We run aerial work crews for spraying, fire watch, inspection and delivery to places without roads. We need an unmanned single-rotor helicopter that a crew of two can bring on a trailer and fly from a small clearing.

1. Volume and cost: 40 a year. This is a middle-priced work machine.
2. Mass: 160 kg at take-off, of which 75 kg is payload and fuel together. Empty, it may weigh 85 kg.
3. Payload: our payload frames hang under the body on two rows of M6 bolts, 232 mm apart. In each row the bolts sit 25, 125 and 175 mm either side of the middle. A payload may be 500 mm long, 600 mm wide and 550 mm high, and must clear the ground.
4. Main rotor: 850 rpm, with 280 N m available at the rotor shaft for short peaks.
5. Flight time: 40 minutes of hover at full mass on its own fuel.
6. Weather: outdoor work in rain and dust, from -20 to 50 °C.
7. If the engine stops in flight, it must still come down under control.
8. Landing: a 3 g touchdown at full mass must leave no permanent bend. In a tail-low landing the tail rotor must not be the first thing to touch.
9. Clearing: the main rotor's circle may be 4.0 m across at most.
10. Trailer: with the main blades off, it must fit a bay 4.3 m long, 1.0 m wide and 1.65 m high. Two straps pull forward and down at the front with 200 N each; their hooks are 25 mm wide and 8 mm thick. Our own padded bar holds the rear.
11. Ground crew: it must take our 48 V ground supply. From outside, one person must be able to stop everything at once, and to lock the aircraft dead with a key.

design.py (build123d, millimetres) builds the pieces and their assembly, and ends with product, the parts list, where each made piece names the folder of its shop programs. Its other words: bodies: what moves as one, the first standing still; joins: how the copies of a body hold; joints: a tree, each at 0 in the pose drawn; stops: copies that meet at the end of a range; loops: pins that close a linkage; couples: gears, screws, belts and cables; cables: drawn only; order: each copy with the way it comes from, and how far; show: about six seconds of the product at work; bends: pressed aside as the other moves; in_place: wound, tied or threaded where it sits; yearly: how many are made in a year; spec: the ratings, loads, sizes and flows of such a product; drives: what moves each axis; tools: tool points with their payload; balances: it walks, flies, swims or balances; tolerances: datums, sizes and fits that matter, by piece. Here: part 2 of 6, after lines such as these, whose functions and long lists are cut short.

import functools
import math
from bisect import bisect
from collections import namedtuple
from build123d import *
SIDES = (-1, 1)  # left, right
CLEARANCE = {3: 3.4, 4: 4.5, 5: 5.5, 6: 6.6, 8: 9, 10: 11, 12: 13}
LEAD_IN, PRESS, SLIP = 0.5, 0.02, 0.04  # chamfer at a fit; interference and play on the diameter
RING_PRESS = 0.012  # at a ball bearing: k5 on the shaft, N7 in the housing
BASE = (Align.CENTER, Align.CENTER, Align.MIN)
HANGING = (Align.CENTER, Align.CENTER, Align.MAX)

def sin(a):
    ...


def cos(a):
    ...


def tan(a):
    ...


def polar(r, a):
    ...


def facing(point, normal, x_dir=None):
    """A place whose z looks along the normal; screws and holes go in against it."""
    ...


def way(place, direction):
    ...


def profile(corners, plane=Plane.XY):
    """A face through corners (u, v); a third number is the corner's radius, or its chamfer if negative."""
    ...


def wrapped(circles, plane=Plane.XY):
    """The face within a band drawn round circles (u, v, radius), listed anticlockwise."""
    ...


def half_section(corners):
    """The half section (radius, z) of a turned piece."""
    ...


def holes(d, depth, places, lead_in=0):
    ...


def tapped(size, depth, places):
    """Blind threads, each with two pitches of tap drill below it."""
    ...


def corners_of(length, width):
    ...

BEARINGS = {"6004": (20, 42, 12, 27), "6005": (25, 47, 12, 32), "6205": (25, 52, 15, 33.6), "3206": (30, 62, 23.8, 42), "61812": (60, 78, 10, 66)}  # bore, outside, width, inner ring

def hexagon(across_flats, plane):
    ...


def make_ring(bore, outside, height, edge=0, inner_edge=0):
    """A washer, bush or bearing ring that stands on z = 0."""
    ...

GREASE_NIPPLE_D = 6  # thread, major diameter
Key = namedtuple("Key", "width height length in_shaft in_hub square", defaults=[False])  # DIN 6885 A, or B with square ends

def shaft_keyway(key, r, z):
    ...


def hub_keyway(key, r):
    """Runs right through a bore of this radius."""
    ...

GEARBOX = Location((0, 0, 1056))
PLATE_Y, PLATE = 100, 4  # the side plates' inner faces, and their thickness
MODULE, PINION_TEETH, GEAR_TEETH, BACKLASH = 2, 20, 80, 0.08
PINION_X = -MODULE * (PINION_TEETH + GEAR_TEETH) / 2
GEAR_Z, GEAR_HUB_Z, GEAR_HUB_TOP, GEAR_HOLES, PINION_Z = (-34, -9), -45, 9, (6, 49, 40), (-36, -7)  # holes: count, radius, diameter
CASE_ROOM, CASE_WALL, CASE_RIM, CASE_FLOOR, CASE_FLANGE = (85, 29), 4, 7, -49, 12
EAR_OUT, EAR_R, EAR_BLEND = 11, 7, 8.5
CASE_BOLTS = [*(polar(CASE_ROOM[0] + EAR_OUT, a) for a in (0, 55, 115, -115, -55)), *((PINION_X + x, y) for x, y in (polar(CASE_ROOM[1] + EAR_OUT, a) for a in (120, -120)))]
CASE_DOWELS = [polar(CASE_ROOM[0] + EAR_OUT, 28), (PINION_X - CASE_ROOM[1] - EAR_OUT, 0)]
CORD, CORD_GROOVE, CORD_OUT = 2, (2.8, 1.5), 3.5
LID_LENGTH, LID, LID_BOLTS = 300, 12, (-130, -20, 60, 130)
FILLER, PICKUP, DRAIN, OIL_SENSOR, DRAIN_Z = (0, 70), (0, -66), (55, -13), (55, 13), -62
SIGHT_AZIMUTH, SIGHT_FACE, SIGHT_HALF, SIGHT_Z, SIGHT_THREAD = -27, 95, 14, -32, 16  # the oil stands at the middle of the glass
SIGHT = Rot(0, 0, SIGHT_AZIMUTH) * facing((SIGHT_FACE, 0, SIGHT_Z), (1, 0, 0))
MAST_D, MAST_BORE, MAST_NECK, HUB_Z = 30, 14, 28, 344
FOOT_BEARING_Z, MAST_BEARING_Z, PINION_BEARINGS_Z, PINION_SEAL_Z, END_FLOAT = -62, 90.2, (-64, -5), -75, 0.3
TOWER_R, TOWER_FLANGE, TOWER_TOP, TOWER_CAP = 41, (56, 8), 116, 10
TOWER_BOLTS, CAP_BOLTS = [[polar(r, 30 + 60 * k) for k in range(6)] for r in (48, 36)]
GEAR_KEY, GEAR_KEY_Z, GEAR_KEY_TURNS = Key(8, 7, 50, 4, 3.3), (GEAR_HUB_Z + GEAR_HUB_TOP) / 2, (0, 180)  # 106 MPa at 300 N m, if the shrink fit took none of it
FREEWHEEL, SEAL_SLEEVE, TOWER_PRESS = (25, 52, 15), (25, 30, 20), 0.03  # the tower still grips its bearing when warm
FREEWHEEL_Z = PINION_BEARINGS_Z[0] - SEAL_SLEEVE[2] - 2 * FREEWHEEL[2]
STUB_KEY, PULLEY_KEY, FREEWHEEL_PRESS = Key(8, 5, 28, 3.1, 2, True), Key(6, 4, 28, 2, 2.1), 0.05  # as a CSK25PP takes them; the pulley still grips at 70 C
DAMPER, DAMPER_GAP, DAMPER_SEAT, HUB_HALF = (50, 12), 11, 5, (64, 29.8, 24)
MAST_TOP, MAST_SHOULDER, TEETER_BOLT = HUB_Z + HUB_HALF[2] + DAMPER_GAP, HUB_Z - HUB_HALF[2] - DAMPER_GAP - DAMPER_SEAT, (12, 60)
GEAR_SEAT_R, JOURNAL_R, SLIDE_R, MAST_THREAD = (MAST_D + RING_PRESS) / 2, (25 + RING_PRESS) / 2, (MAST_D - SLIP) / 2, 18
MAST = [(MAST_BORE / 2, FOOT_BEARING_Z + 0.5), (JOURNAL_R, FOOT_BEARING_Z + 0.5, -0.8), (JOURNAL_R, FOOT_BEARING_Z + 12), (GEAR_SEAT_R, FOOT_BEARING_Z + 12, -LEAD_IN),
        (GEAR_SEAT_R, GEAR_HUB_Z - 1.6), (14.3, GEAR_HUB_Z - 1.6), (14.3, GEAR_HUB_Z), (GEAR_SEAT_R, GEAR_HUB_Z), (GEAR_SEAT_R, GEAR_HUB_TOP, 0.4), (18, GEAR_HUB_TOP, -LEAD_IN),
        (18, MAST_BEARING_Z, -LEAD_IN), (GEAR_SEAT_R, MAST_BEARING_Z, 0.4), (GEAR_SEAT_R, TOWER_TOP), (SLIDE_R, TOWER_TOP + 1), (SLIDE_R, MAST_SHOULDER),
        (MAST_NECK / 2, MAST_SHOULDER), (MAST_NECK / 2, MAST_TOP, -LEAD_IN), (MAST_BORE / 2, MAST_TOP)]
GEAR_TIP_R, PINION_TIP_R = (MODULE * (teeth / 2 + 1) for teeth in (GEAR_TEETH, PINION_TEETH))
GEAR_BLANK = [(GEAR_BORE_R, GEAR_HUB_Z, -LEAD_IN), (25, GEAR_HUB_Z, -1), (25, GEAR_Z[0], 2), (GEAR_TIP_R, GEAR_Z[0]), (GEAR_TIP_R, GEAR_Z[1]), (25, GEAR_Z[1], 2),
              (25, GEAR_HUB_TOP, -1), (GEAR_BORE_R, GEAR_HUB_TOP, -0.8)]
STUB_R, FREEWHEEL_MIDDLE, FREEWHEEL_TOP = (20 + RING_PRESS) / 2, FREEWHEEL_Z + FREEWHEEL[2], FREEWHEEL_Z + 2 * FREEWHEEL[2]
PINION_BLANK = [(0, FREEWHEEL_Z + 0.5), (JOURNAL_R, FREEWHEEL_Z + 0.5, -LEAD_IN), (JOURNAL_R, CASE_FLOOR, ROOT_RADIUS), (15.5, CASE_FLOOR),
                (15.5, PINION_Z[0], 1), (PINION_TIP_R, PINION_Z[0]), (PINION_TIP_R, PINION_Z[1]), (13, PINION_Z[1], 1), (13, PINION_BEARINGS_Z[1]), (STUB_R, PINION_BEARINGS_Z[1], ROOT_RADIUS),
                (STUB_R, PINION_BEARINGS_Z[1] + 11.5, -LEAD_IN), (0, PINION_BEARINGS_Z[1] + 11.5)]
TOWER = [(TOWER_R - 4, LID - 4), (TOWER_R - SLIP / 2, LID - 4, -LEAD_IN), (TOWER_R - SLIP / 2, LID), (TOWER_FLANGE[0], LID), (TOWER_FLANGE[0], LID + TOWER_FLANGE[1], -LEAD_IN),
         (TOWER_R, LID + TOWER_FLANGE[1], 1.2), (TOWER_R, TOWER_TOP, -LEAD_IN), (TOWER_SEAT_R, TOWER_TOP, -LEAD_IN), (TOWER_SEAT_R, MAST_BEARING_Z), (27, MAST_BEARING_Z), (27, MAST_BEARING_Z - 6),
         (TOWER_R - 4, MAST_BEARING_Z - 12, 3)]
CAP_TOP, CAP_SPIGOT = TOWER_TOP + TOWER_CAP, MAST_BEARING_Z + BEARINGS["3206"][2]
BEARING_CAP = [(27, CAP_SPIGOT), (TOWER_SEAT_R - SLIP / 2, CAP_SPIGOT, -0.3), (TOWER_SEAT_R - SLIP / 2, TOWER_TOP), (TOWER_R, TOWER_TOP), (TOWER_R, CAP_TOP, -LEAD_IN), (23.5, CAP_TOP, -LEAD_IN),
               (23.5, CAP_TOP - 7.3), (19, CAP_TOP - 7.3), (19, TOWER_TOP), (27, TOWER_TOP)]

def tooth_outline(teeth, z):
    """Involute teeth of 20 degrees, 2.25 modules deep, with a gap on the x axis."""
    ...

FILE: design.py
def under_teeth(blank, teeth):
    """A gear's blank with its rim taken back to below the roots."""
    tip = MODULE * (teeth / 2 + 1)
    return [(c[0] - 2.4 * MODULE, *c[1:]) if c[0] == tip else c for c in blank]


def make_mast():
    with BuildPart() as mast:
        revolve(half_section(MAST))
        add([Rot(0, 0, turn) * shaft_keyway(GEAR_KEY, MAST_D / 2, GEAR_KEY_Z) for turn in GEAR_KEY_TURNS], mode=Mode.SUBTRACT)
        holes(TEETER_BOLT[0], MAST_NECK, [facing((0, MAST_NECK / 2, HUB_Z), (0, 1, 0))])
        holes(16, MAST_THREAD, [(0, 0, MAST_TOP)])
    return mast.part


def gear_holes():
    count, radius, _ = GEAR_HOLES
    return [(*polar(radius, 360 * (k + 0.5) / count), GEAR_Z[1]) for k in range(count)]


def make_main_gear():
    with BuildPart() as gear:
        revolve(half_section(under_teeth(GEAR_BLANK, GEAR_TEETH)))
        holes(GEAR_HOLES[2], GEAR_Z[1] - GEAR_HUB_Z, gear_holes())
        add([Rot(0, 0, turn) * hub_keyway(GEAR_KEY, MAST_D / 2) for turn in GEAR_KEY_TURNS], mode=Mode.SUBTRACT)
        extrude(tooth_outline(GEAR_TEETH, GEAR_Z[0]) - Pos(0, 0, GEAR_Z[0]) * Face(Wire.make_circle(GEAR_TIP_R - 3 * MODULE)), GEAR_Z[1] - GEAR_Z[0], dir=(0, 0, 1))
    return gear.part


def make_pinion_shaft():
    with BuildPart() as pinion:
        revolve(half_section(under_teeth(PINION_BLANK, PINION_TEETH)))
        extrude(tooth_outline(PINION_TEETH, PINION_Z[0]), PINION_Z[1] - PINION_Z[0], dir=(0, 0, 1))
        add(shaft_keyway(STUB_KEY, FREEWHEEL[0] / 2, FREEWHEEL_MIDDLE), mode=Mode.SUBTRACT)
        tapped(8, 20, [facing((0, 0, PINION_BLANK[0][1]), (0, 0, -1))])
    return pinion.part


def case_outline(out, z=0):
    return wrapped([(0, 0, CASE_ROOM[0] + out), (PINION_X, 0, CASE_ROOM[1] + out)], Plane.XY.offset(z))


def make_gear_case():
    floor = CASE_FLOOR - CASE_WALL - 1
    with BuildPart() as case:
        with BuildSketch() as flange:
            add(case_outline(CASE_RIM))
            with Locations(*CASE_BOLTS, *CASE_DOWELS):
                Circle(EAR_R)
            fillet([v for v in flange.vertices() if any(abs(math.dist((v.X, v.Y), p) - EAR_R) < 0.01 for p in CASE_BOLTS + CASE_DOWELS)
                    and case_outline(CASE_RIM + 0.01).is_inside(v)], EAR_BLEND)
        extrude(amount=-CASE_FLANGE)
        extrude(case_outline(CASE_WALL), floor)
        extrude(wrapped([(0, 0, 29), (*DRAIN, 13), (*OIL_SENSOR, 13)], Plane.XY.offset(floor)), DRAIN_Z - floor)
        boss = wrapped([(0, 0, CASE_ROOM[0] + CASE_WALL), *((SIGHT_FACE - 2, s * SIGHT_HALF, 2) for s in SIDES)], Plane.XY.offset(floor))
        extrude(Rot(0, 0, SIGHT_AZIMUTH) * boss, -CASE_FLANGE - floor)
        for x, r, z in ((0, 29, FOOT_BEARING_Z - 6), (PINION_X, CASE_ROOM[1] + CASE_WALL, PINION_SEAL_Z)):
            with Locations((x, 0, floor)):
                Cylinder(r, floor - z, align=HANGING)
        extrude(case_outline(0), CASE_FLOOR, mode=Mode.SUBTRACT)
        extrude(case_outline(CORD_OUT + CORD_GROOVE[0] / 2) - case_outline(CORD_OUT - CORD_GROOVE[0] / 2), CORD_GROOVE[1], dir=(0, 0, -1), mode=Mode.SUBTRACT)
        holes(BEARINGS["6005"][1], CASE_FLOOR - FOOT_BEARING_Z + END_FLOAT, [(0, 0, CASE_FLOOR)], LEAD_IN)
        holes(40, CASE_FLOOR - FOOT_BEARING_Z + 2, [(0, 0, CASE_FLOOR)])
        holes(BEARINGS["6205"][1], CASE_FLOOR - PINION_BEARINGS_Z[0], [(PINION_X, 0, CASE_FLOOR)], LEAD_IN)
        holes(44, CASE_FLOOR - PINION_BEARINGS_Z[0] + 1.5, [(PINION_X, 0, CASE_FLOOR)])
        holes(32, CASE_FLOOR - PINION_SEAL_Z, [(PINION_X, 0, CASE_FLOOR)])
        holes(40, 7.3, [facing((PINION_X, 0, PINION_SEAL_Z), (0, 0, -1))], LEAD_IN)
        holes(12, CASE_FLOOR - DRAIN_Z, [(*DRAIN, CASE_FLOOR), (*OIL_SENSOR, CASE_FLOOR)])
        holes(SIGHT_THREAD, SIGHT_FACE - CASE_ROOM[0] + 2, [SIGHT])
        holes(5, CASE_FLANGE, CASE_BOLTS)
        holes(6 - PRESS, CASE_FLANGE, CASE_DOWELS)
    return case.part


def make_case_ring():
    path = case_outline(CORD_OUT, CORD / 2).outer_wire()
    with BuildPart() as ring:
        with BuildSketch(Plane(path @ 0, z_dir=path % 0)):
            Circle(CORD / 2)
        sweep(path=path)
    return ring.part


def lid_side_holes():
    return [facing((x, s * PLATE_Y, LID / 2), (0, s, 0)) for s in SIDES for x in LID_BOLTS]


def make_gearbox_lid():
    with BuildPart() as lid:
        with BuildSketch():
            RectangleRounded(LID_LENGTH, 2 * PLATE_Y, 10)
        extrude(amount=LID)
        with Locations((PINION_X, 0, 0)):
            Cylinder(CASE_ROOM[1] - 3, -PINION_BEARINGS_Z[1], align=HANGING)
        holes(2 * TOWER_R, LID, [(0, 0, LID)], LEAD_IN)
        under = facing((PINION_X, 0, PINION_BEARINGS_Z[1]), (0, 0, -1))
        holes(BEARINGS["6004"][1] - RING_PRESS, BEARINGS["6004"][2] + END_FLOAT, [under], LEAD_IN)
        holes(34, BEARINGS["6004"][2] + 1.5, [under])
        for d, places in ((CLEARANCE[5], CASE_BOLTS), (6.02, CASE_DOWELS), (6, TOWER_BOLTS), (12, [FILLER]), (8, [PICKUP])):
            holes(d, LID, [(x, y, LID) for x, y in places])
        holes(10, 5.5, [(x, y, LID) for x, y in CASE_BOLTS])
        tapped(4, 8.2, [GEARBOX.inverse() * p * Pos(0, 0, -SERVO_FOOT[1]) for p in SERVO_SCREWS])
        tapped(6, 14, lid_side_holes())
    return lid.part


def make_mast_tower():
    with BuildPart() as tower:
        revolve(half_section(TOWER))
        holes(CLEARANCE[6], TOWER_FLANGE[1], [(x, y, LID + TOWER_FLANGE[1]) for x, y in TOWER_BOLTS])
        tapped(5, 17, [(x, y, TOWER_TOP) for x, y in CAP_BOLTS])
    return tower.part


def make_bearing_cap():
    with BuildPart() as cap:
        revolve(half_section(BEARING_CAP))
        holes(CLEARANCE[5], TOWER_CAP, [(x, y, CAP_TOP) for x, y in CAP_BOLTS])
    return cap.part


def make_screw_plug():
    """DIN 908 M12 x 1.5."""
    with BuildPart() as plug:
        revolve(half_section([(0, -12), (6, -12, -0.8), (6, 0), (8.5, 0), (8.5, 3, -0.4), (0, 3)]))
        extrude(hexagon(6, Plane.XY.offset(3)), -7, mode=Mode.SUBTRACT)
    return plug.part


def make_sight_glass():
    with BuildPart() as glass:
        revolve(half_section([(0, -9), (SIGHT_THREAD / 2, -9, -0.8), (SIGHT_THREAD / 2, 0), (0, 0)]))
        extrude(hexagon(22, Plane.XY), 6)
        holes(12, 2, [(0, 0, 6)])
        holes(11, 10, [facing((0, 0, -9), (0, 0, -1))])
    return glass.part


def make_temperature_sensor():
    with BuildPart() as sensor:
        revolve(half_section([(0, -18), (3, -18, 2), (3, -11), (6, -11, -0.8), (6, 28, -1), (0, 28)]))
        extrude(hexagon(17, Plane.XY), 7)
    return sensor.part


def make_breather():
    """Stands in the filler hole, M12 x 1.5, and lets the warm air out under its cap."""
    with BuildPart() as breather:
        revolve(half_section([(0, -10), (6, -10, -0.8), (6, 0), (5, 0), (5, 10), (8, 10), (8, 14, 2), (0, 14)]))
        extrude(hexagon(17, Plane.XY), 6)
        holes(5, 20, [facing((0, 0, -10), (0, 0, -1))])
        holes(2, 10, [facing((5, 0, 8), (1, 0, 0))])
    return breather.part


def make_speed_pickup():
    with BuildPart() as pickup:
        Cylinder(4, LID - GEAR_Z[1] - 1.5, align=HANGING)
        extrude(hexagon(13, Plane.XY), 5)
        Cylinder(4.5, 22, align=BASE)
    return pickup.part


# ---------------------------------------------------------------- belt stage, HTD 8M
BELT_PITCH, BELT_TEETH, BELT_WIDTH, BELT_BACK, BELT_LAND = 8, 100, 40, 1.55, 0.69
PULLEY_TEETH, CLUTCH_TEETH, BELT_SPAN, BELT_Z = 72, 26, 195, -101
GROOVE, BELT_TOOTH, TOOTH_FLARE = (2.65, 3.6, 0.8), (2.45, 3.38, 0.8), 6  # ISO 13050 H8M: radius, depth, and the radius at the mouth or root
PULLEY_R, CLUTCH_R = (teeth * BELT_PITCH / 2 / math.pi for teeth in (PULLEY_TEETH, CLUTCH_TEETH))
PULLEY_WIDTH, PULLEY_RIM, PULLEY_WEB, PULLEY_HUB, PULLEY_HOLES = 44, 13, 8, 34, (6, 56, 36)
FLANGE_R, FLANGE_SHEET, FLANGE_Z = 97, 2, BELT_Z - PULLEY_WIDTH / 2
FLANGE_BOLTS = [polar(PULLEY_R - BELT_LAND - PULLEY_RIM + 5, 60 * k + 180 / PULLEY_TEETH) for k in range(6)]


def tooth_form(radius, depth):
    """How deep the flanks of a groove or tooth would meet, and half its width at the land."""
    apex = depth - radius + radius / sin(TOOTH_FLARE)
    return apex, apex * tan(TOOTH_FLARE)


def groove_middles(teeth):
    return [polar(teeth * BELT_PITCH / 2 / math.pi - BELT_LAND - GROOVE[1] + GROOVE[0], 360 * k / teeth) for k in range(teeth)]


def grooved_rim(teeth, z):
    r, (apex, half) = teeth * BELT_PITCH / 2 / math.pi - BELT_LAND, tooth_form(*GROOVE[:2])
    mouth = math.degrees(math.asin(half / r))
    groove = [(r, -mouth, GROOVE[2]), (r - apex, 0, GROOVE[0]), (r, mouth, GROOVE[2])]
    return profile([(*polar(out, 360 * k / teeth + a), radius) for k in range(teeth) for out, a, radius in groove], Plane.XY.offset(z))


def pulley_body(rim):
    inside = PULLEY_R - BELT_LAND - PULLEY_RIM
    with BuildPart() as pulley:
        extrude(rim, PULLEY_WIDTH)
        with Locations((0, 0, BELT_Z)):
            Cylinder(inside, PULLEY_WIDTH, mode=Mode.SUBTRACT)
            Cylinder(inside, PULLEY_WEB)
            with PolarLocations(PULLEY_HOLES[1], PULLEY_HOLES[0]):
                Hole(PULLEY_HOLES[2] / 2)
        with Locations((0, 0, FREEWHEEL_Z)):
            Cylinder(PULLEY_HUB, FREEWHEEL_TOP - FREEWHEEL_Z + 3, align=BASE)
            Hole(22)
        holes(FREEWHEEL[1] - FREEWHEEL_PRESS, FREEWHEEL_TOP - FREEWHEEL_Z, [facing((0, 0, FREEWHEEL_Z), (0, 0, -1))], LEAD_IN)
        tapped(4, 10, [facing((x, y, FLANGE_Z), (0, 0, -1)) for x, y in FLANGE_BOLTS])
    return pulley.part


def make_large_pulley():
    with BuildPart() as pulley:
        add(pulley_body(grooved_rim(PULLEY_TEETH, FLANGE_Z)))
        add(hub_keyway(PULLEY_KEY, FREEWHEEL[1] / 2), mode=Mode.SUBTRACT)
    return pulley.part


def make_pulley_flange():
    """Keeps the belt from walking down the upright pulley; it comes off for a belt change."""
    with BuildPart() as flange:
        with BuildSketch():
            Circle(FLANGE_R)
            Circle(PULLEY_R - BELT_LAND - PULLEY_RIM - 2, mode=Mode.SUBTRACT)
            with Locations(*FLANGE_BOLTS):
                Circle(CLEARANCE[4] / 2, mode=Mode.SUBTRACT)
        extrude(amount=FLANGE_SHEET)
    return flange.part


def make_freewheel():
    bore, outside, width = FREEWHEEL
    with BuildPart() as wheel:
        add(make_ring(bore, outside, width, 0.5, 0.5))
        add(Rot(0, 0, PINION_PHASE) * hub_keyway(STUB_KEY, bore / 2), mode=Mode.SUBTRACT)
        add(Pos(outside / 2 - PULLEY_KEY.in_shaft, 0, 0) * hub_keyway(PULLEY_KEY, 0), mode=Mode.SUBTRACT)
    return wheel.part


def make_belt():
    band = lambda out: wrapped([(0, 0, PULLEY_R + out), (-BELT_SPAN, 0, CLUTCH_R + out)])
    pitch_line = band(0).outer_wire()
    start = pitch_line.param_at_point((PULLEY_R, 0, 0))
    apex, half = tooth_form(*BELT_TOOTH[:2])
    root = half / pitch_line.length
    inside = lambda t, depth: tuple(pitch_line @ (t % 1) + Vector(0, 0, 1).cross(pitch_line % (t % 1)) * depth)[:2]
    tooth = [(-root, BELT_LAND, BELT_TOOTH[2]), (0, BELT_LAND + apex, BELT_TOOTH[0]), (root, BELT_LAND, BELT_TOOTH[2])]
    teeth = profile([(*inside(start + k / BELT_TEETH + t, depth), radius) for k in range(BELT_TEETH) for t, depth, radius in tooth])
    with BuildPart() as belt:
        extrude(band(BELT_BACK) - teeth, BELT_WIDTH / 2, both=True)
    return belt.part


# ---------------------------------------------------------------- engine
ENGINE = GEARBOX * Pos(PINION_X - BELT_SPAN, 0, 0)
CRANKCASE, CRANK_D, CRANK_END = (55, 60), 25, -162  # radius, half height
ENGINE_EARS, EAR_Z, MOUNT_BUSH, MOUNT_SLEEVE = corners_of(160, 140), (-56, -36), (8.2, 22, 25), 14
BEARER, BEARER_TOP, BEARER_BOLT = (32, 16), -58, 8
BELT_TAKE_UP, BELT_SLACKEN = 3, 8  # the bearers slide ahead to tension the belt, and aft to fit it
# a turnbuckle in the belt's plane tensions the belt and takes its pull, so that the rubber mounts carry only weight and torque
TIE_ROD, TIE_FLATS, TIE_THREAD, TIE_OUT, TIE_NUT = (14, 46), (12, 12), (8, 18), 27, (13, 4)  # diameter, length; across, long; size, depth; from a ball to the rod
TIE_EYE, TIE_BALL = (24, 9, 42, 25), (15.88, 12)  # ISO 12240-4 M8: eye, its width, reach and thread; ball and its width
TIE_X, TIE_BLOCK, TIE_BOLT, TIE_PAD = -52, (20, 56), 20, 22  # the block hangs from a pad on the crankcase
TIE_SPAN, TIE_DROP = TIE_ROD[1] + 2 * TIE_OUT, -CRANKCASE[1] - BELT_Z - TIE_BALL[1] / 2
TIE_BOLTS = [facing((TIE_X, s * TIE_BOLT, -CRANKCASE[1]), (0, 0, -1)) for s in SIDES]
EXHAUST_Y, EXHAUST_BOLT, SILENCER_AT, SILENCER_R, SILENCER_FLANGE = 72, 24, (30, -232), 50, 6
SHIELD, SHIELD_SHEET, SHIELD_BEND, SHIELD_NOTCH = (66, 10, 19, 60), 0.8, 1, 30  # width, lip, reach and drop from a header's flange
TAIL_PIPE, TAIL_PIPE_AT, TAIL_PIPE_BEND = (32, 29, 124, 70), (10, 30), (50, 60)  # outside, bore, drop and last run; radius and angle
TAIL_PIPE_TURN = 10  # ahead, so that the gas clears the payload's front
CRANK_SENSOR = facing((*polar(CRANKCASE[0] + 17, 150), 84), (*polar(1, 150), 0))
COOLANT_PORTS, HOSE_D = [facing((-45, s * 128, 40), (-1, 0, 0)) for s in SIDES], 16
SENSOR_SEATS, SENSOR_THREAD = [Pos(0, -128, 52), *(Pos(0, s * 159, 44 - 6 * s) for s in SIDES)], 14  # in the coolant outlet, and on each head
INTAKE = facing((-65, 0, 30), (-1, 0, 0), (0, 1, 0))
THROTTLE_BOLT, THROTTLE_BORE, THROTTLE_LENGTH, BUTTERFLY_AT = 30, 34, 62, 28
CLUTCH_KEY, CLUTCH_SEAT_R, CLUTCH_Z = Key(6, 6, 25, 3.5, 2.8), 11, (-163, -123)
EXHAUST_BOLTS = [facing((x, y, -CRANKCASE[1]), (0, 0, -1)) for x, y in corners_of(2 * EXHAUST_BOLT, 2 * EXHAUST_Y)]


def make_engine():
    """Crankcase, two opposed water-jacketed cylinders, and the starter-generator on top."""
    r, h = CRANKCASE
    with BuildPart() as engine:
        revolve(half_section([(0, -h), (r, -h, 8), (r, h, 8), (36, h), (36, h + 5), (r + 3, h + 5, 2), (r + 3, h + 44, 10), (0, h + 44)]))
        for s in SIDES:
            barrel = Plane((0, 0, -6 * s), (1, 0, 0), (0, s, 0))
            revolve(barrel * half_section([(0, 20), (36, 20), (36, 92), (40, 92, 3), (40, 148), (42, 148), (42, 170, 8), (8, 170), (8, 178), (5, 180), (5, 192, 2), (0, 192)]), Axis(barrel.location))
            with BuildSketch(Plane.XY.offset(-h)):
                with Locations((0, s * EXHAUST_Y)):
                    SlotOverall(2 * EXHAUST_BOLT + 22, 32)
            extrude(amount=40)
        with Locations(*COOLANT_PORTS):
            Cylinder(HOSE_D / 2, 55, align=HANGING)
            with Locations((0, 0, -45)):
                Box(24, 24, 24)
        with Locations(CRANK_SENSOR):
            Cylinder(6, 18, align=HANGING)
        with Locations(*SENSOR_SEATS):
            Cylinder(10, 10, align=HANGING)
        with Locations((TIE_X, 0, -h)):
            Box(*TIE_BLOCK, TIE_PAD, align=BASE)
        for x, y in ENGINE_EARS:
            extrude(wrapped([(0.3 * x, 0.3 * y, 18), (x, y, 12)], Plane.XY.offset(EAR_Z[0])), 12)
            with Locations((x, y, EAR_Z[0])):
                Cylinder(17, EAR_Z[1] - EAR_Z[0], align=BASE)
        with BuildSketch(Plane(INTAKE)):
            SlotOverall(2 * THROTTLE_BOLT + 18, 48)
        extrude(amount=-40)
        holes(MOUNT_BUSH[1], EAR_Z[1] - EAR_Z[0], [(x, y, EAR_Z[1]) for x, y in ENGINE_EARS])
        holes(CRANK_D + 0.1, 2 * h, [facing((0, 0, -h), (0, 0, -1))])
        holes(THROTTLE_BORE, 20, [INTAKE])
        holes(26, 20, [facing((0, s * EXHAUST_Y, -h), (0, 0, -1)) for s in SIDES])
        holes(6, 16, [*EXHAUST_BOLTS, *(INTAKE * Pos(s * THROTTLE_BOLT, 0, 0) for s in SIDES)])
        holes(TIE_THREAD[0], TIE_THREAD[1], TIE_BOLTS)
        holes(12, SENSOR_THREAD, SENSOR_SEATS)
        holes(8, 20, SENSOR_SEATS)
    return engine.part


def make_crankshaft():
    with BuildPart() as crank:
        revolve(half_section([(0, CRANK_END), (CLUTCH_SEAT_R, CRANK_END, -0.8), (CLUTCH_SEAT_R, BELT_Z + 26), (CRANK_D / 2, BELT_Z + 26), (CRANK_D / 2, CRANKCASE[1] - 0.1), (0, CRANKCASE[1] - 0.1)]))
        add(shaft_keyway(CLUTCH_KEY, CLUTCH_SEAT_R, sum(CLUTCH_Z) / 2), mode=Mode.SUBTRACT)
        holes(8, 22, [facing((0, 0, CRANK_END), (0, 0, -1))])
    return crank.part


def make_clutch_hub():
    low, high = CLUTCH_Z
    with BuildPart() as hub:
        with Locations((0, 0, low)):
            Cylinder(19, high - low - 6, align=BASE)
            Cylinder(16, BELT_Z + 26 - low, align=BASE)
            Cylinder(34, 5, align=BASE)
        for k in range(3):
            revolve(Rot(0, 0, 120 * k + 10) * half_section([(24, low + 5), (41, low + 5), (41, high - 9), (24, high - 9)]), revolution_arc=100)
        Hole(CLUTCH_SEAT_R + SLIP / 2, -low)
        add(hub_keyway(CLUTCH_KEY, CLUTCH_SEAT_R), mode=Mode.SUBTRACT)
    return hub.part


def make_clutch_drum():
    (low, high), r, top = CLUTCH_Z, CLUTCH_R - BELT_LAND, BELT_Z + PULLEY_WIDTH / 2
    with BuildPart() as drum:
        revolve(half_section([(16.05, high - 6), (41, high - 6), (41, low + 2), (45, low + 2), (45, high, 3), (r, high), (r, top), (r + 6, top + 1), (r + 6, top + 2.5), (16.05, top + 2.5)]))
        extrude(Face(Wire.make_circle(r + 1, Plane.XY.offset(high))) - grooved_rim(CLUTCH_TEETH, high), top - high, dir=(0, 0, 1), mode=Mode.SUBTRACT)
    return drum.part


def make_engine_mount():
    """Only the inner sleeve, which stands proud at both ends, is clamped; the engine's ear floats on the rubber."""
    (bore, outside, length), sleeve, (low, high) = MOUNT_BUSH, MOUNT_SLEEVE / 2, (z - BEARER_TOP for z in EAR_Z)
    with BuildPart() as mount:
        revolve(half_section([(bore / 2, 0), (sleeve, 0), (sleeve, low), (outside / 2, low, -LEAD_IN), (outside / 2, high), (sleeve, high), (sleeve, length), (bore / 2, length)]))
    return mount.part


def tail_pipe(d):
    """It ends ahead of the payload rails, and blows down, out to the right and a little ahead."""
    (*_, drop, last), (r, angle), start = TAIL_PIPE, TAIL_PIPE_BEND, Vector(*TAIL_PIPE_AT, SILENCER_AT[1])
    knee = start - Vector(0, 0, drop)
    end = knee + Vector(0, r - r * cos(angle), -r * sin(angle))
    with BuildPart() as pipe:
        with BuildLine():
            Line(start, knee)
            TangentArc(knee, end, tangent=(0, 0, -1))
            Line(end, end + Vector(0, sin(angle), -cos(angle)) * last)
        with BuildSketch(Plane(start, z_dir=(0, 0, -1))):
            Circle(d / 2)
        sweep()
    x, y = TAIL_PIPE_AT
    return Pos(x, y) * Rot(0, 0, TAIL_PIPE_TURN) * Pos(-x, -y) * pipe.part


def make_silencer():
    (x, z), top, pipe, way_out = SILENCER_AT, -CRANKCASE[1], tail_pipe(TAIL_PIPE[0]), tail_pipe(TAIL_PIPE[1])
    with BuildPart() as silencer:
        with Locations((x, 0, z)):
            Cylinder(SILENCER_R, 2 * EXHAUST_Y - 20, rotation=(90, 0, 0))
        fillet(silencer.edges().filter_by(GeomType.CIRCLE), 5)
        for s in SIDES:
            with BuildSketch(Plane.XY.offset(top)):
                with Locations((0, s * EXHAUST_Y)):
                    SlotOverall(2 * EXHAUST_BOLT + 18, 34)
            extrude(amount=-SILENCER_FLANGE)
            revolve(Pos(0, s * EXHAUST_Y, 0) * half_section([(0, z - 5), (14.5, z - 5, 10), (14.5, top), (0, top)]), Axis((0, s * EXHAUST_Y, 0), (0, 0, 1)))
        add(pipe)
        add(way_out, mode=Mode.SUBTRACT)
        holes(26, 150, [(0, s * EXHAUST_Y, top) for s in SIDES])
        holes(CLEARANCE[6], SILENCER_FLANGE, [p * Pos(0, 0, SILENCER_FLANGE) for p in EXHAUST_BOLTS])
    return silencer.part


def make_heat_shield():
    """Hangs between an exhaust header and the belt."""
    (width, lip, reach, drop), t, r = SHIELD, SHIELD_SHEET, SHIELD_BEND
    with BuildPart() as shield:
        extrude(profile([(lip, 0), (-reach - t, 0, r + t), (-reach - t, -drop), (-reach, -drop), (-reach, -t, r), (lip, -t)], Plane.YZ), width / 2, both=True)
        with BuildSketch():
            with Locations((0, lip)):
                SlotCenterToCenter(2 * lip, SHIELD_NOTCH, rotation=90)
        extrude(amount=-t, mode=Mode.SUBTRACT)
        holes(CLEARANCE[6], t, [(s * EXHAUST_BOLT, 0) for s in SIDES])
    return shield.part


def make_throttle_body():
    with BuildPart() as body:
        with BuildSketch():
            SlotOverall(2 * THROTTLE_BOLT + 18, 48)
        extrude(amount=6)
        Cylinder(THROTTLE_BORE / 2 + 4, THROTTLE_LENGTH, align=BASE)
        with Locations((0, 34, BUTTERFLY_AT)):
            Box(32, 34, 36)  # the servo
        Hole(THROTTLE_BORE / 2, THROTTLE_LENGTH)
        holes(6.1, 60, [facing((0, 40, BUTTERFLY_AT), (0, 1, 0))])
        holes(CLEARANCE[6], 6, [(s * THROTTLE_BOLT, 0, 6) for s in SIDES])
    return body.part


def make_butterfly():
    with BuildPart() as butterfly:
        Cylinder(THROTTLE_BORE / 2 - 0.2, 1.5)
        with Locations(facing((0, 39.9, 0), (0, 1, 0))):
            Cylinder(3, 59.8, align=HANGING)
    return butterfly.part


def make_air_filter():
    r = THROTTLE_BORE / 2 + 4
    with BuildPart() as cone:
        revolve(half_section([(r, -12), (r + 4, -12), (r + 4, 4), (35, 4, 2), (30, 44, 4), (0, 44), (0, 40), (r - 4, 40), (r - 4, 0), (r, 0)]))
    return cone.part


def bearer_end_holes():
    return [facing((x, s * PLATE_Y, -BEARER[1] / 2), (0, s, 0)) for s in SIDES for x in (-BEARER_BOLT, BEARER_BOLT)]


BEARER_HOLES = [Pos(0, y) for y in (ENGINE_EARS[0][1], 0, ENGINE_EARS[1][1])]


def make_engine_bearer():
    """Two carry the engine's mounts; a third anchors the tie at its middle hole."""
    with BuildPart() as bearer:
        Box(BEARER[0], 2 * PLATE_Y, BEARER[1], align=HANGING)
        holes(8, BEARER[1], BEARER_HOLES)
        tapped(6, 14, bearer_end_holes())
    return bearer.part


TIE_BLOCK_HOLES, TIE_BALL_HOLE = [facing((0, s * TIE_BOLT, 0), (0, 0, -1)) for s in SIDES], facing((0, 0, 0), (0, 0, -1))


def make_tie_block():
    with BuildPart() as block:
        Box(*TIE_BLOCK, TIE_DROP, align=BASE)
        holes(CLEARANCE[8], TIE_DROP, TIE_BLOCK_HOLES)
        tapped(*TIE_THREAD, [TIE_BALL_HOLE])
    return block.part


def turnbuckle_section(d, length):
    return [(0, -length), (d / 2, -length, -LEAD_IN), (d / 2, 0, -LEAD_IN), (0, 0)]


def turnbuckle_ends(length):
    return [Location(), facing((0, 0, -length), (0, 0, -1))]


def turnbuckle(d, length, flats, threads):
    """Right-hand at one end and left-hand at the other, with spanner flats between."""
    with BuildPart() as rod:
        revolve(half_section(turnbuckle_section(d, length)))
        with Locations(*((s * (flats[0] + d) / 2, 0, -length / 2) for s in SIDES)):
            Box(d, d, flats[1], mode=Mode.SUBTRACT)
        tapped(*threads, turnbuckle_ends(length))
    return rod.part


def make_tie_rod():
    return turnbuckle(*TIE_ROD, TIE_FLATS, TIE_THREAD)


def make_tie_eye():
    eye, width, reach, _ = TIE_EYE
    with BuildPart() as end:
        Cylinder(eye / 2, width, rotation=(90, 0, 0))
        Cylinder(TIE_THREAD[0] / 2, reach, align=HANGING)
        Sphere(TIE_BALL[0] / 2 + 0.05, mode=Mode.SUBTRACT)
    return end.part


def make_tie_ball():
    d, width = TIE_BALL
    with BuildPart() as ball:
        Sphere(d / 2)
        Box(d + 1, width, d + 1, mode=Mode.INTERSECT)
        Cylinder(TIE_THREAD[0] / 2 + 0.02, width, rotation=(90, 0, 0), mode=Mode.SUBTRACT)
    return ball.part


BEARERS = [ENGINE * Pos(x, 0, BEARER_TOP) for x, _ in ENGINE_EARS[::2]]
TIE_BAR, TIE_POST = (ENGINE * Pos(x, 0, BELT_Z + s * TIE_BALL[1] / 2) for x, s in ((TIE_X - TIE_SPAN, -1), (TIE_X, 1)))
TIE_EYES = [ENGINE * facing((x, 0, BELT_Z), (s, 0, 0), (0, s, 0)) for x, s in ((TIE_X, 1), (TIE_X - TIE_SPAN, -1))]  # their balls stand upright


# ---------------------------------------------------------------- rotor head
ROTOR_D, AZIMUTH, TEETER, BLADE_PITCH = 3635, -78, 1.5, 2
TEETER_STOP, PRECONE = 9.5, 1.5  # the stop lies beyond full cyclic; there a drooping tip at full pitch still clears the boom by 30; the blades are drawn without their droop
SHAFT = GEARBOX * Rot(0, 0, AZIMUTH)
PINION_PHASE = 180 / PINION_TEETH - AZIMUTH * GEAR_TEETH / PINION_TEETH  # in mesh with the gear
HUB = SHAFT * Pos(0, 0, HUB_Z) * Rot(0, -TEETER, 0)
HUB_ARMS = [Rot(0, 0, turn) * Rot(0, -PRECONE, 0) for turn in (0, 180)]
GRIPS = [HUB * arm * Rot(-BLADE_PITCH, 0, 0) for arm in HUB_ARMS]  # x runs out along the blade; it leads with -y
SPAN = facing((0, 0, 0), (1, 0, 0), (0, 1, 0))  # turns z along the span
TEETER_BUSH, BUSH_FLANGE, SLOT_CORNER, SPINDLE_SEAT, GRIP_WASHER = (12, 14, 12), (20, 1), 6, 36, 2  # the pivots' insides
SLOT_HALF, LOCK_SCREW = MAST_NECK / 2 + BUSH_FLANGE[1] + 0.1, (8, 30)
# a stout spindle and needle bearings far apart hold the first lead-lag mode at 1.5 a turn; the thrust bearing lies between them
INNER_NEEDLES, OUTER_NEEDLES, NEEDLES_AT, NEEDLE_PRESS = (35, 42, 20), (40, 47, 20), (70.5, 117), 0.04  # drawn cups take R6 in light alloy
GRIP_SEAL, THRUST_BEARING, THRUST_WASHER, THRUST_AT, GRIP_THROAT = (35, 42, 4), (25, 42, 11), 3, 100, 28
INNER_SEAT, OUTER_SEAT, THRUST_BORE = INNER_NEEDLES[1] - NEEDLE_PRESS, OUTER_NEEDLES[1] - NEEDLE_PRESS, THRUST_BEARING[1] + 0.5
GRIP_ROOT, GRIP_R, BARREL_END, HUB_END = HUB_HALF[0] + GRIP_WASHER + 0.1, 27, 110, 24
FORK_ROOT, FORK_HALF, FORK_GAP, FORK_TIP, FORK_FLARE = 143, 30.5, 47.1, 18, (4, 1)
NIPPLE, NIPPLE_THREAD, GREASE_WAY = facing((95.2, GRIP_R, 0), (0, 1, 0)), 7, 3
BLADE_BOLTS, BLADE_SHANK, ROOT_BOLTS = [(164, 10), (190, 12)], 60, [226 + 20 * k for k in range(5)]  # the bolts' shoulders pass both shear planes
PAD_Y, PAD_HALF, PAD_LIP, HORN_BOLTS, HORN_THICK, HORN_HEIGHT, HORN_PLAY = -39, 11, 2, (76, 104), 10, 14, 0.16
BLADE_ROOT, CHORD, BLADE_THICK, TIP_CAP = 152, 130, 16, 8
BLADE_LENGTH = ROTOR_D / 2 - TIP_CAP - BLADE_ROOT
LAND_FROM, SPAR_BACK, LIP_END, CORE_END, TIP_PLUG, BOND = -5, -11, 20, 80, 20, 0.1  # inside the blade, from the pitch axis aft
ROOT_FILLER, SPAR_THROAT, THROAT_CORNER = 170, 10, 1.5
BALANCE, BALANCE_SCREW, BALANCE_DEPTH = facing((BLADE_LENGTH, -20, 0), (1, 0, 0)), (8, 20), 30  # the screw's length is picked to match a pair of blades
CUFF = (163, 16, 72)  # length, from where, width
SKIN_SHEET, SKIN_FROM, SKIN_KNEE, SKIN_BEND = 0.5, 10, 89.5, 2
SKIN_SLOPE = math.degrees(math.atan2(BLADE_THICK / 2 - SKIN_SHEET - BOND / 2, SKIN_KNEE - SKIN_FROM))
DOUBLER_WIDTH, DOUBLER_THICK, DOUBLER_STEP, DOUBLER_ROOT = 30, ((FORK_GAP - 0.1 - BLADE_THICK) / 2, 4), 212, 5
LINK_R, BALL_WIDTH = 58, 14  # every control ball lies this far from the mast
SPINDLE_R, SPINDLE_NECK_R, COLLAR_RACE_R = ((d - PRESS / 2) / 2 for d in (INNER_NEEDLES[0], THRUST_BEARING[0], OUTER_NEEDLES[0]))
SPINDLE_SCREW, SPINDLE_BORE, SPINDLE_STEP, SPINDLE_ROOT, SPINDLE_END = (12, 110), 12.5, NEEDLES_AT[0] + INNER_NEEDLES[2] - 0.6, 2, 120
SPINDLE = [(SPINDLE_BORE / 2, SPINDLE_SEAT), (SPINDLE_R, SPINDLE_SEAT, -LEAD_IN), (SPINDLE_R, SPINDLE_STEP, -0.4), (SPINDLE_NECK_R, SPINDLE_STEP, SPINDLE_ROOT),
           (SPINDLE_NECK_R, SPINDLE_END, -0.8), (SPINDLE_BORE / 2, SPINDLE_END)]
THRUST_FACE, SPINDLE_SCREW_AT, COLLAR_END, COLLAR_SOCKET, SCREW_WELL = THRUST_AT + THRUST_BEARING[2], 129, 138, THRUST_BEARING[0] + PRESS, 20
THRUST_COLLAR = [(COLLAR_SOCKET / 2, THRUST_FACE, -LEAD_IN), (COLLAR_RACE_R, THRUST_FACE, -0.8), (COLLAR_RACE_R, COLLAR_END, -LEAD_IN), (SCREW_WELL / 2, COLLAR_END, -LEAD_IN),
                 (SCREW_WELL / 2, SPINDLE_SCREW_AT, 0.8), (SPINDLE_BORE / 2, SPINDLE_SCREW_AT, -LEAD_IN), (SPINDLE_BORE / 2, SPINDLE_END), (COLLAR_SOCKET / 2, SPINDLE_END, 0.6)]
CAP_RING, CAP_RING_AT, CAP_GROOVE, GREASE_CAP_R = (44.5, 1.5), FORK_ROOT - 2.3, 2, OUTER_SEAT / 2 - 0.05
CAP_FACE, CAP_WELL, CAP_STEM = COLLAR_END + 0.4, SPINDLE_SCREW_AT + SPINDLE_SCREW[0] + 0.5, 28
GREASE_CAP = [(0, CAP_WELL), (SCREW_WELL / 2, CAP_WELL), (SCREW_WELL / 2, CAP_FACE), (GREASE_CAP_R, CAP_FACE, -0.3), (GREASE_CAP_R, CAP_RING_AT - CAP_GROOVE / 2),
              (CAP_RING[0] / 2, CAP_RING_AT - CAP_GROOVE / 2), (CAP_RING[0] / 2, CAP_RING_AT + CAP_GROOVE / 2), (GREASE_CAP_R, CAP_RING_AT + CAP_GROOVE / 2), (GREASE_CAP_R, FORK_ROOT),
              (CAP_STEM / 2, FORK_ROOT, 1), (CAP_STEM / 2, BLADE_ROOT, -LEAD_IN), (0, BLADE_ROOT)]
HUB_SOCKETS, HUB_SOCKET = [arm * facing((HUB_HALF[0], 0, 0), (1, 0, 0)) for arm in HUB_ARMS], INNER_NEEDLES[0] + PRESS / 2
HEAD_CAP_HOLES = [(s * 16, 0, 8) for s in SIDES]
HEAD_CAP = [(0, -16), (8, -16, -1.3), (8, -4), (6.6, -4), (6.6, 0), (DAMPER[0] / 2, 0), (DAMPER[0] / 2, 8, 4), (0, 8)]
SEAT_RING = [((MAST_NECK + SLIP) / 2, 0), (DAMPER[0] / 2, 0, -2), (DAMPER[0] / 2, DAMPER_SEAT), ((MAST_NECK + SLIP) / 2, DAMPER_SEAT, -0.3)]

def make_hub():
    """Its end faces and sockets lean up by the precone."""
    x, y, z = HUB_HALF
    reach = (MAST_NECK / 2 + z * sin(TEETER_STOP)) / cos(TEETER_STOP)
    side = [(x + 1, -HUB_END), (x + 1, HUB_END), (26, y, 30)]
    with BuildPart() as hub:
        extrude(profile([*side, (-26, y, 30), *((-u, -v, *r) for u, v, *r in side), (26, -y, 30)], Plane.XY.offset(-z)), 2 * z)
        for face in HUB_SOCKETS:
            split(bisect_by=Plane(face), keep=Keep.BOTTOM)
        with BuildSketch():
            RectangleRounded(2 * reach, 2 * SLOT_HALF, SLOT_CORNER)
        extrude(amount=z, both=True, mode=Mode.SUBTRACT)
        holes(TEETER_BUSH[1], y, [facing((0, s * y, 0), (0, s, 0)) for s in SIDES], LEAD_IN)
        holes(HUB_SOCKET, x - SPINDLE_SEAT, HUB_SOCKETS, LEAD_IN)
        holes(SPINDLE_SCREW[0], x, HUB_SOCKETS)
    return hub.part


def make_teeter_bush():
    """Drawn in from the hub's slot; its flange takes the side load from the mast."""
    (bore, outside, length), (flange, t) = TEETER_BUSH, BUSH_FLANGE
    with BuildPart() as bush:
        revolve(half_section([(bore / 2, t - length), (outside / 2, t - length, -0.4), (outside / 2, 0), (flange / 2, 0), (flange / 2, t), (bore / 2, t, 0.9)]))
    return bush.part


def make_teeter_damper():
    """Damps the teetering, and stiffens to a rubber stop as the hub squeezes it to nearly half."""
    return make_ring(MAST_NECK + 0.4, *DAMPER)


def make_damper_seat():
    with BuildPart() as seat:
        revolve(half_section(SEAT_RING))
    return seat.part


def make_head_cap():
    with BuildPart() as cap:
        revolve(half_section(HEAD_CAP))
        holes(4.2, 5, HEAD_CAP_HOLES)  # for a pin spanner
        Hole(LOCK_SCREW[0] / 2)  # a set screw keeps the teeter bolt from rocking in the mast
    return cap.part


def make_spindle():
    with BuildPart() as spindle:
        revolve(half_section(SPINDLE))
    return spindle.part


def make_thrust_collar():
    """The spindle's screw clamps it to the spindle's end."""
    with BuildPart() as collar:
        revolve(half_section(THRUST_COLLAR))
    return collar.part


def make_grease_cap():
    """Shuts the grip's outer end; its stem rests on the blade's root."""
    with BuildPart() as cap:
        revolve(half_section(GREASE_CAP))
    return cap.part


@functools.cache
def make_needle_cup(bore, outside, width):
    with BuildPart() as cup:
        add(make_ring(bore + 1, outside, width, 0.5))
        with Locations((0, 0, 1)):
            Cylinder(outside / 2 - 1, width - 2, align=BASE, mode=Mode.SUBTRACT)
    return cup.part


@functools.cache
def make_needle_cage(bore, outside, width):
    with BuildPart() as cage:
        with Locations((0, 0, 1.1)):
            add(make_ring(bore + 0.03, outside - 2.02, width - 2.2))
    return cage.part


def horn_holes():
    return [facing((x, PAD_Y, 0), (0, -1, 0)) for x in HORN_BOLTS]


def make_grip():
    tip, gap, pad, (run, rise) = BLADE_BOLTS[1][0], FORK_GAP / 2, PAD_Y - PAD_LIP, FORK_FLARE
    end = tip + FORK_TIP
    with BuildPart() as grip:
        extrude(wrapped([(0, 0, GRIP_R), (pad + 2, PAD_HALF - 2, 2), (pad + 2, 2 - PAD_HALF, 2)], Plane.YZ.offset(GRIP_ROOT)), BARREL_END - GRIP_ROOT)
        with Locations((BARREL_END, 0, 0)):
            Box(end - BARREL_END, -2 * pad, 2 * FORK_HALF, align=(Align.MIN, Align.CENTER, Align.CENTER))
        outline = wrapped([(GRIP_ROOT, pad, 0), (NEEDLES_AT[1], pad, 0), (tip, 0, FORK_TIP), (FORK_ROOT, FORK_HALF, 0), (GRIP_ROOT, FORK_HALF, 0)])
        extrude(outline, FORK_HALF, both=True, mode=Mode.INTERSECT)
        extrude(profile(mirrored([(FORK_ROOT, gap, 8.5), (end - run, gap), (end + run, gap + 2 * rise)]), Plane.XZ), -pad, both=True, mode=Mode.SUBTRACT)
        with Locations((0, PAD_Y, 0)):
            Box(2 * FORK_ROOT, PAD_LIP, HORN_HEIGHT + HORN_PLAY, align=(Align.CENTER, Align.MAX, Align.CENTER), mode=Mode.SUBTRACT)  # the slot that places the pitch horn
        root, mouth = facing((GRIP_ROOT, 0, 0), (-1, 0, 0)), facing((end, 0, 0), (1, 0, 0))
        holes(INNER_SEAT, NEEDLES_AT[0] + INNER_NEEDLES[2] - GRIP_ROOT, [root], LEAD_IN)
        holes(GRIP_THROAT, THRUST_AT - GRIP_ROOT, [root])
        holes(THRUST_BORE, end - THRUST_AT, [mouth])
        holes(OUTER_SEAT, end - NEEDLES_AT[1], [mouth])
        for x, d in BLADE_BOLTS:
            holes(d, 2 * FORK_HALF, [(x, 0, FORK_HALF)])
        tapped(GREASE_NIPPLE_D, NIPPLE_THREAD, [NIPPLE])
        holes(GREASE_WAY, GRIP_R, [NIPPLE])
        tapped(6, 12, horn_holes())
    return grip.part


def make_pitch_horn():
    face, out, end = BALL_WIDTH / 2, PAD_Y - HORN_THICK, HORN_BOLTS[1] + 8
    with BuildPart() as horn:
        extrude(profile([(end, PAD_Y, 2), (end, out, 3), (56, out, 20), (30, -LINK_R - 7, 12), (face, -LINK_R - 7, 2), (face, -LINK_R + 7, 2), (24, -LINK_R + 7, 12), (48, PAD_Y, 20)]), HORN_HEIGHT / 2, both=True)
        holes(CLEARANCE[6], HORN_THICK, [p * Pos(0, 0, HORN_THICK) for p in horn_holes()])
        tapped(6, 13, [facing((face, -LINK_R, 0), (-1, 0, 0))])
    return horn.part


def half_thickness(t):
    """NACA four-digit thickness at a share of the chord, for a section of thickness 1."""
    return 5 * (0.2969 * math.sqrt(t) - 0.126 * t - 0.3516 * t ** 2 + 0.2843 * t ** 3 - 0.1015 * t ** 4)


def aerofoil(chord, thick, edge, plane):
    """A symmetric section about its quarter chord, its nose towards -u."""
    upper = [(chord * (t - 0.25), thick * half_thickness(t) + edge / 2 * t) for t in ((1 - cos(15 * k)) / 2 for k in range(13))]
    points = [Vector(u, v) for u, v in upper[::-1]] + [Vector(u, -v) for u, v in upper[1:]]
    return plane * Face(Wire([Edge.make_spline(points), Edge.make_line(points[-1], points[0])]))


def skin_inside(y):
    """How high the underside of the upper skin lies."""
    return BOND / 2 + (SKIN_KNEE - y) * tan(SKIN_SLOPE)


def mirrored(corners):
    return [*corners, *((c[0], -c[1], *c[2:]) for c in corners[::-1])]


def with_nose(corners, x=0, narrower=1, thinner=1):
    """A section of the blade: the nose, the lands that the doublers lie on, and corners (y, z) of the upper half behind them."""
    nose = [(CHORD * (t - 0.25), (BLADE_THICK + 0.8) * half_thickness(t)) for t in (0.003, 0.012, 0.035, 0.07, 0.135)] + [(LAND_FROM, BLADE_THICK / 2)]
    at = lambda c: Vector(x, c[0] * narrower, c[1] * thinner)
    curve = [*((y, -z) for y, z in nose[::-1]), (-CHORD / 4, 0), *nose]
    back = [nose[-1], *mirrored(corners), curve[0]]
    return Face(Wire([*(Edge.make_three_point_arc(*map(at, curve[k:k + 3])) for k in range(0, len(curve) - 1, 2)), *(Edge.make_line(at(a), at(b)) for a, b in zip(back, back[1:]))]))


def under_skin(y, gap):
    return y, skin_inside(y) - max(gap, BOND)


def blade_cell(gap, end):
    """The room between the skins, which reaches forward between the spar's flanges."""
    throat, lip_end = SPAR_THROAT / 2 + BOND - gap, LIP_END + gap
    return profile(mirrored([(SPAR_BACK + gap, throat, THROAT_CORNER), (lip_end, throat), under_skin(lip_end, gap), under_skin(end, gap)]), Plane.YZ)


def core_section():
    return profile(mirrored([under_skin(LIP_END + BOND, BOND), under_skin(CORE_END, BOND)]), Plane.YZ)


def spar_section():
    step = SKIN_FROM - BOND
    return with_nose([(step, BLADE_THICK / 2), (step, skin_inside(step) - BOND), (LIP_END, skin_inside(LIP_END) - BOND)]) - blade_cell(0, CORE_END)


def make_blade_spar():
    with BuildPart() as spar:
        extrude(spar_section(), BLADE_LENGTH, dir=(1, 0, 0))
        for x, d in blade_holes():
            holes(d, BLADE_THICK, [(x, 0, BLADE_THICK / 2)])
        tapped(BALANCE_SCREW[0], BALANCE_DEPTH, [BALANCE])
    return spar.part


def make_root_filler():
    """Fills the root from the spar's channel to the trailing edge: it bears the bolts, and leads the skins' in-plane load to them."""
    with BuildPart() as filler:
        extrude(blade_cell(BOND, CORE_END), ROOT_FILLER, dir=(1, 0, 0))
        for x, d in blade_holes():
            holes(d, BLADE_THICK, [(x, 0, BLADE_THICK / 2)])
    return filler.part


def blade_holes():
    return [(x - BLADE_ROOT, d) for x, d in BLADE_BOLTS] + [(x - BLADE_ROOT, 5.2) for x in ROOT_BOLTS]


def make_blade_skin():
    """The upper skin; turned end over end it is the lower one. The two are bonded together along their tabs."""
    t, tab, edge = SKIN_SHEET, BOND / 2, 0.75 * CHORD
    front = Vector(SKIN_FROM, skin_inside(SKIN_FROM))
    lip = front + Vector(sin(SKIN_SLOPE), cos(SKIN_SLOPE)) * t
    with BuildPart() as skin:
        extrude(profile([(front.X, front.Y), (SKIN_KNEE, tab, SKIN_BEND + t), (edge, tab), (edge, tab + t), (SKIN_KNEE + t * tan(SKIN_SLOPE / 2), tab + t, SKIN_BEND), (lip.X, lip.Y)], Plane.YZ),
                BLADE_LENGTH, dir=(1, 0, 0))
    return skin.part


def make_root_cuff():
    """Doubles a skin as far out as the root doublers reach."""
    with BuildPart() as cuff:
        with BuildSketch():
            RectangleRounded(CUFF[0], CUFF[2], 2)
        extrude(amount=SKIN_SHEET)
    return cuff.part


def make_blade_core():
    with BuildPart() as core:
        extrude(core_section(), BLADE_LENGTH - ROOT_FILLER - TIP_PLUG - 2 * BOND, dir=(1, 0, 0))
    return core.part


def make_blade_tip():
    edge = BOND / 2 + SKIN_SHEET
    outside = [(SKIN_FROM, BLADE_THICK / 2), (SKIN_KNEE, edge), (0.75 * CHORD, edge)]
    with BuildPart() as tip:
        loft([with_nose(outside, x, 1 - less / CHORD, 1 - less / 10) for x, less in ((0, 0), (0.6 * TIP_CAP, 1.5), (TIP_CAP, 5))])
        extrude(blade_cell(0.25, CORE_END - 10), TIP_PLUG, dir=(-1, 0, 0))
    return tip.part


def make_doubler():
    (thick, thin), step, end = DOUBLER_THICK, DOUBLER_STEP - BLADE_ROOT, ROOT_BOLTS[-1] - BLADE_ROOT
    with BuildPart() as doubler:
        extrude(wrapped([(0, -DOUBLER_WIDTH / 2, 0), (step, -DOUBLER_WIDTH / 2, 0), (end, 0, 9), (step, DOUBLER_WIDTH / 2, 0), (0, DOUBLER_WIDTH / 2, 0)]), thick)
        extrude(profile([(step, thin, DOUBLER_ROOT), (2 * end, thin), (2 * end, 2 * thick), (step, 2 * thick)], Plane.XZ), DOUBLER_WIDTH, both=True, mode=Mode.SUBTRACT)
        for x, d in blade_holes():
            holes(d, thick, [(x, 0, thick)])
    return doubler.part


# ---------------------------------------------------------------- swashplate and its links
SWASH = Location((0, 0, 1260))
SPINNING = SWASH * Rot(0, 0, AZIMUTH)
SWASH_BALL, SEAT_R, SEAT_HEIGHT = (21, 13), 26, 8  # the ball's radius and half height
RING_BEARING_Z, RING_FOOT, UPPER_BALL_Z, LOWER_BALL_Z, ARM_WIDTH = -15, -21, 12, -10, 14
SERVO_AZIMUTHS, SERVO_Z, SERVO_ARM, SERVO_TRAVEL = (60, 180, -60), 1117, 30, 45
SERVO_CASE, SERVO_FOOT, SERVO_HOLES = (33, 19, 92, 16), (56, 5), [(x, y) for x in (-22, 22) for y in (31, 80)]  # width, near and far face, top
ROD_D, ROD_LENGTH, ROD_END_REACH, ROD_END_OUT, ROD_FLATS, ROD_THREAD = 10, 89, 36, 22, (8, 14), (6, 18)
SCISSOR_LINKS, SCISSOR_RUN, SCISSOR_RISE, LUG, SCISSOR_PIN = (40, 46), 22, 40, 12, (5, 24)
DRIVE_PIVOT_R, STAY_PIVOT_R, FORK_DEPTHS, POST_BASE = 28, 35, (11, 18.5), 5
SERVO_DROP = SERVO_Z - GEARBOX.position.Z - LID
SERVO_AXES = [Rot(0, 0, a) * Pos(LINK_R + SERVO_ARM, 0, SERVO_Z) for a in SERVO_AZIMUTHS]
SERVOS, SERVO_ARMS = ([p * Rot(turn if k == 0 else (0, 0, 0)) for k, p in enumerate(SERVO_AXES)] for turn in ((0, 0, 180), (180, 0, 0)))
SERVO_SCREWS = [p * Pos(x, y, SERVO_FOOT[1] - SERVO_DROP) for p in SERVOS for x, y in SERVO_HOLES]
# a ball's bolt runs along its y, into the piece that carries it
BALLS = [*(p * Pos(-SERVO_ARM, 0, 0) for p in SERVO_ARMS), *(SPINNING * Rot(0, 0, a) * Pos(LINK_R, 0, UPPER_BALL_Z) * Rot(0, 0, 90) for a in (-90, 90)),
         *(SWASH * Rot(0, 0, a) * Pos(LINK_R, 0, LOWER_BALL_Z) * Rot(0, 0, 90) for a in SERVO_AZIMUTHS), *(g * Pos(0, -LINK_R, 0) * Rot(0, 0, -90) for g in GRIPS),
         SPINNING * Pos(DRIVE_PIVOT_R + SCISSOR_RUN, 0, UPPER_BALL_Z), SWASH * Pos(STAY_PIVOT_R + SCISSOR_RUN, 0, LOWER_BALL_Z)]
SCISSOR_PIVOTS = [ball * Rot(turn, 0, 0) * Pos(-SCISSOR_RUN, 0, SCISSOR_RISE) for ball, turn in zip(BALLS[10:], (0, 180))]
SCISSOR_SPAN = math.hypot(SCISSOR_RUN, SCISSOR_RISE)
SCISSOR_ANGLE = math.degrees(math.atan2(SCISSOR_RISE, SCISSOR_RUN) - math.acos((SCISSOR_LINKS[0] ** 2 + SCISSOR_SPAN ** 2 - SCISSOR_LINKS[1] ** 2) / (2 * SCISSOR_LINKS[0] * SCISSOR_SPAN)))
SCISSORS = [p * Rot(0, SCISSOR_ANGLE, 0) for p in SCISSOR_PIVOTS]
KNEES = [p * Pos(SCISSOR_LINKS[0], 0, 0) for p in SCISSORS]


def eye_on(ball, other):
    """The place of a rod end whose stud points at the other place."""
    out = (ball.position - other.position).normalized()
    return facing(ball.position, out, way(ball, (0, 1, 0)).cross(out).normalized())


EYES = [eye_on(ball, other) for ball, other in zip(BALLS, BALLS[5:10] + BALLS[:5] + KNEES)]
JAM_NUTS = [eye * Pos(0, 0, -ROD_END_OUT) for eye in EYES[:5] + EYES[10:]]
JAM_NUTS[5:5] = [facing((nut * Pos(0, 0, -ROD_LENGTH)).position, way(nut, (0, 0, -1))) for nut in JAM_NUTS[:5]]
SWASH_BALL_SECTION = [(MAST_D / 2, -SWASH_BALL[1], -0.3), (SWASH_BALL[0], -SWASH_BALL[1]), (SWASH_BALL[0], SWASH_BALL[1]), (MAST_D / 2, SWASH_BALL[1], -0.3)]
RING_TOP, BEARING_TOP = UPPER_BALL_Z + ARM_WIDTH / 2, RING_BEARING_Z + BEARINGS["61812"][2]
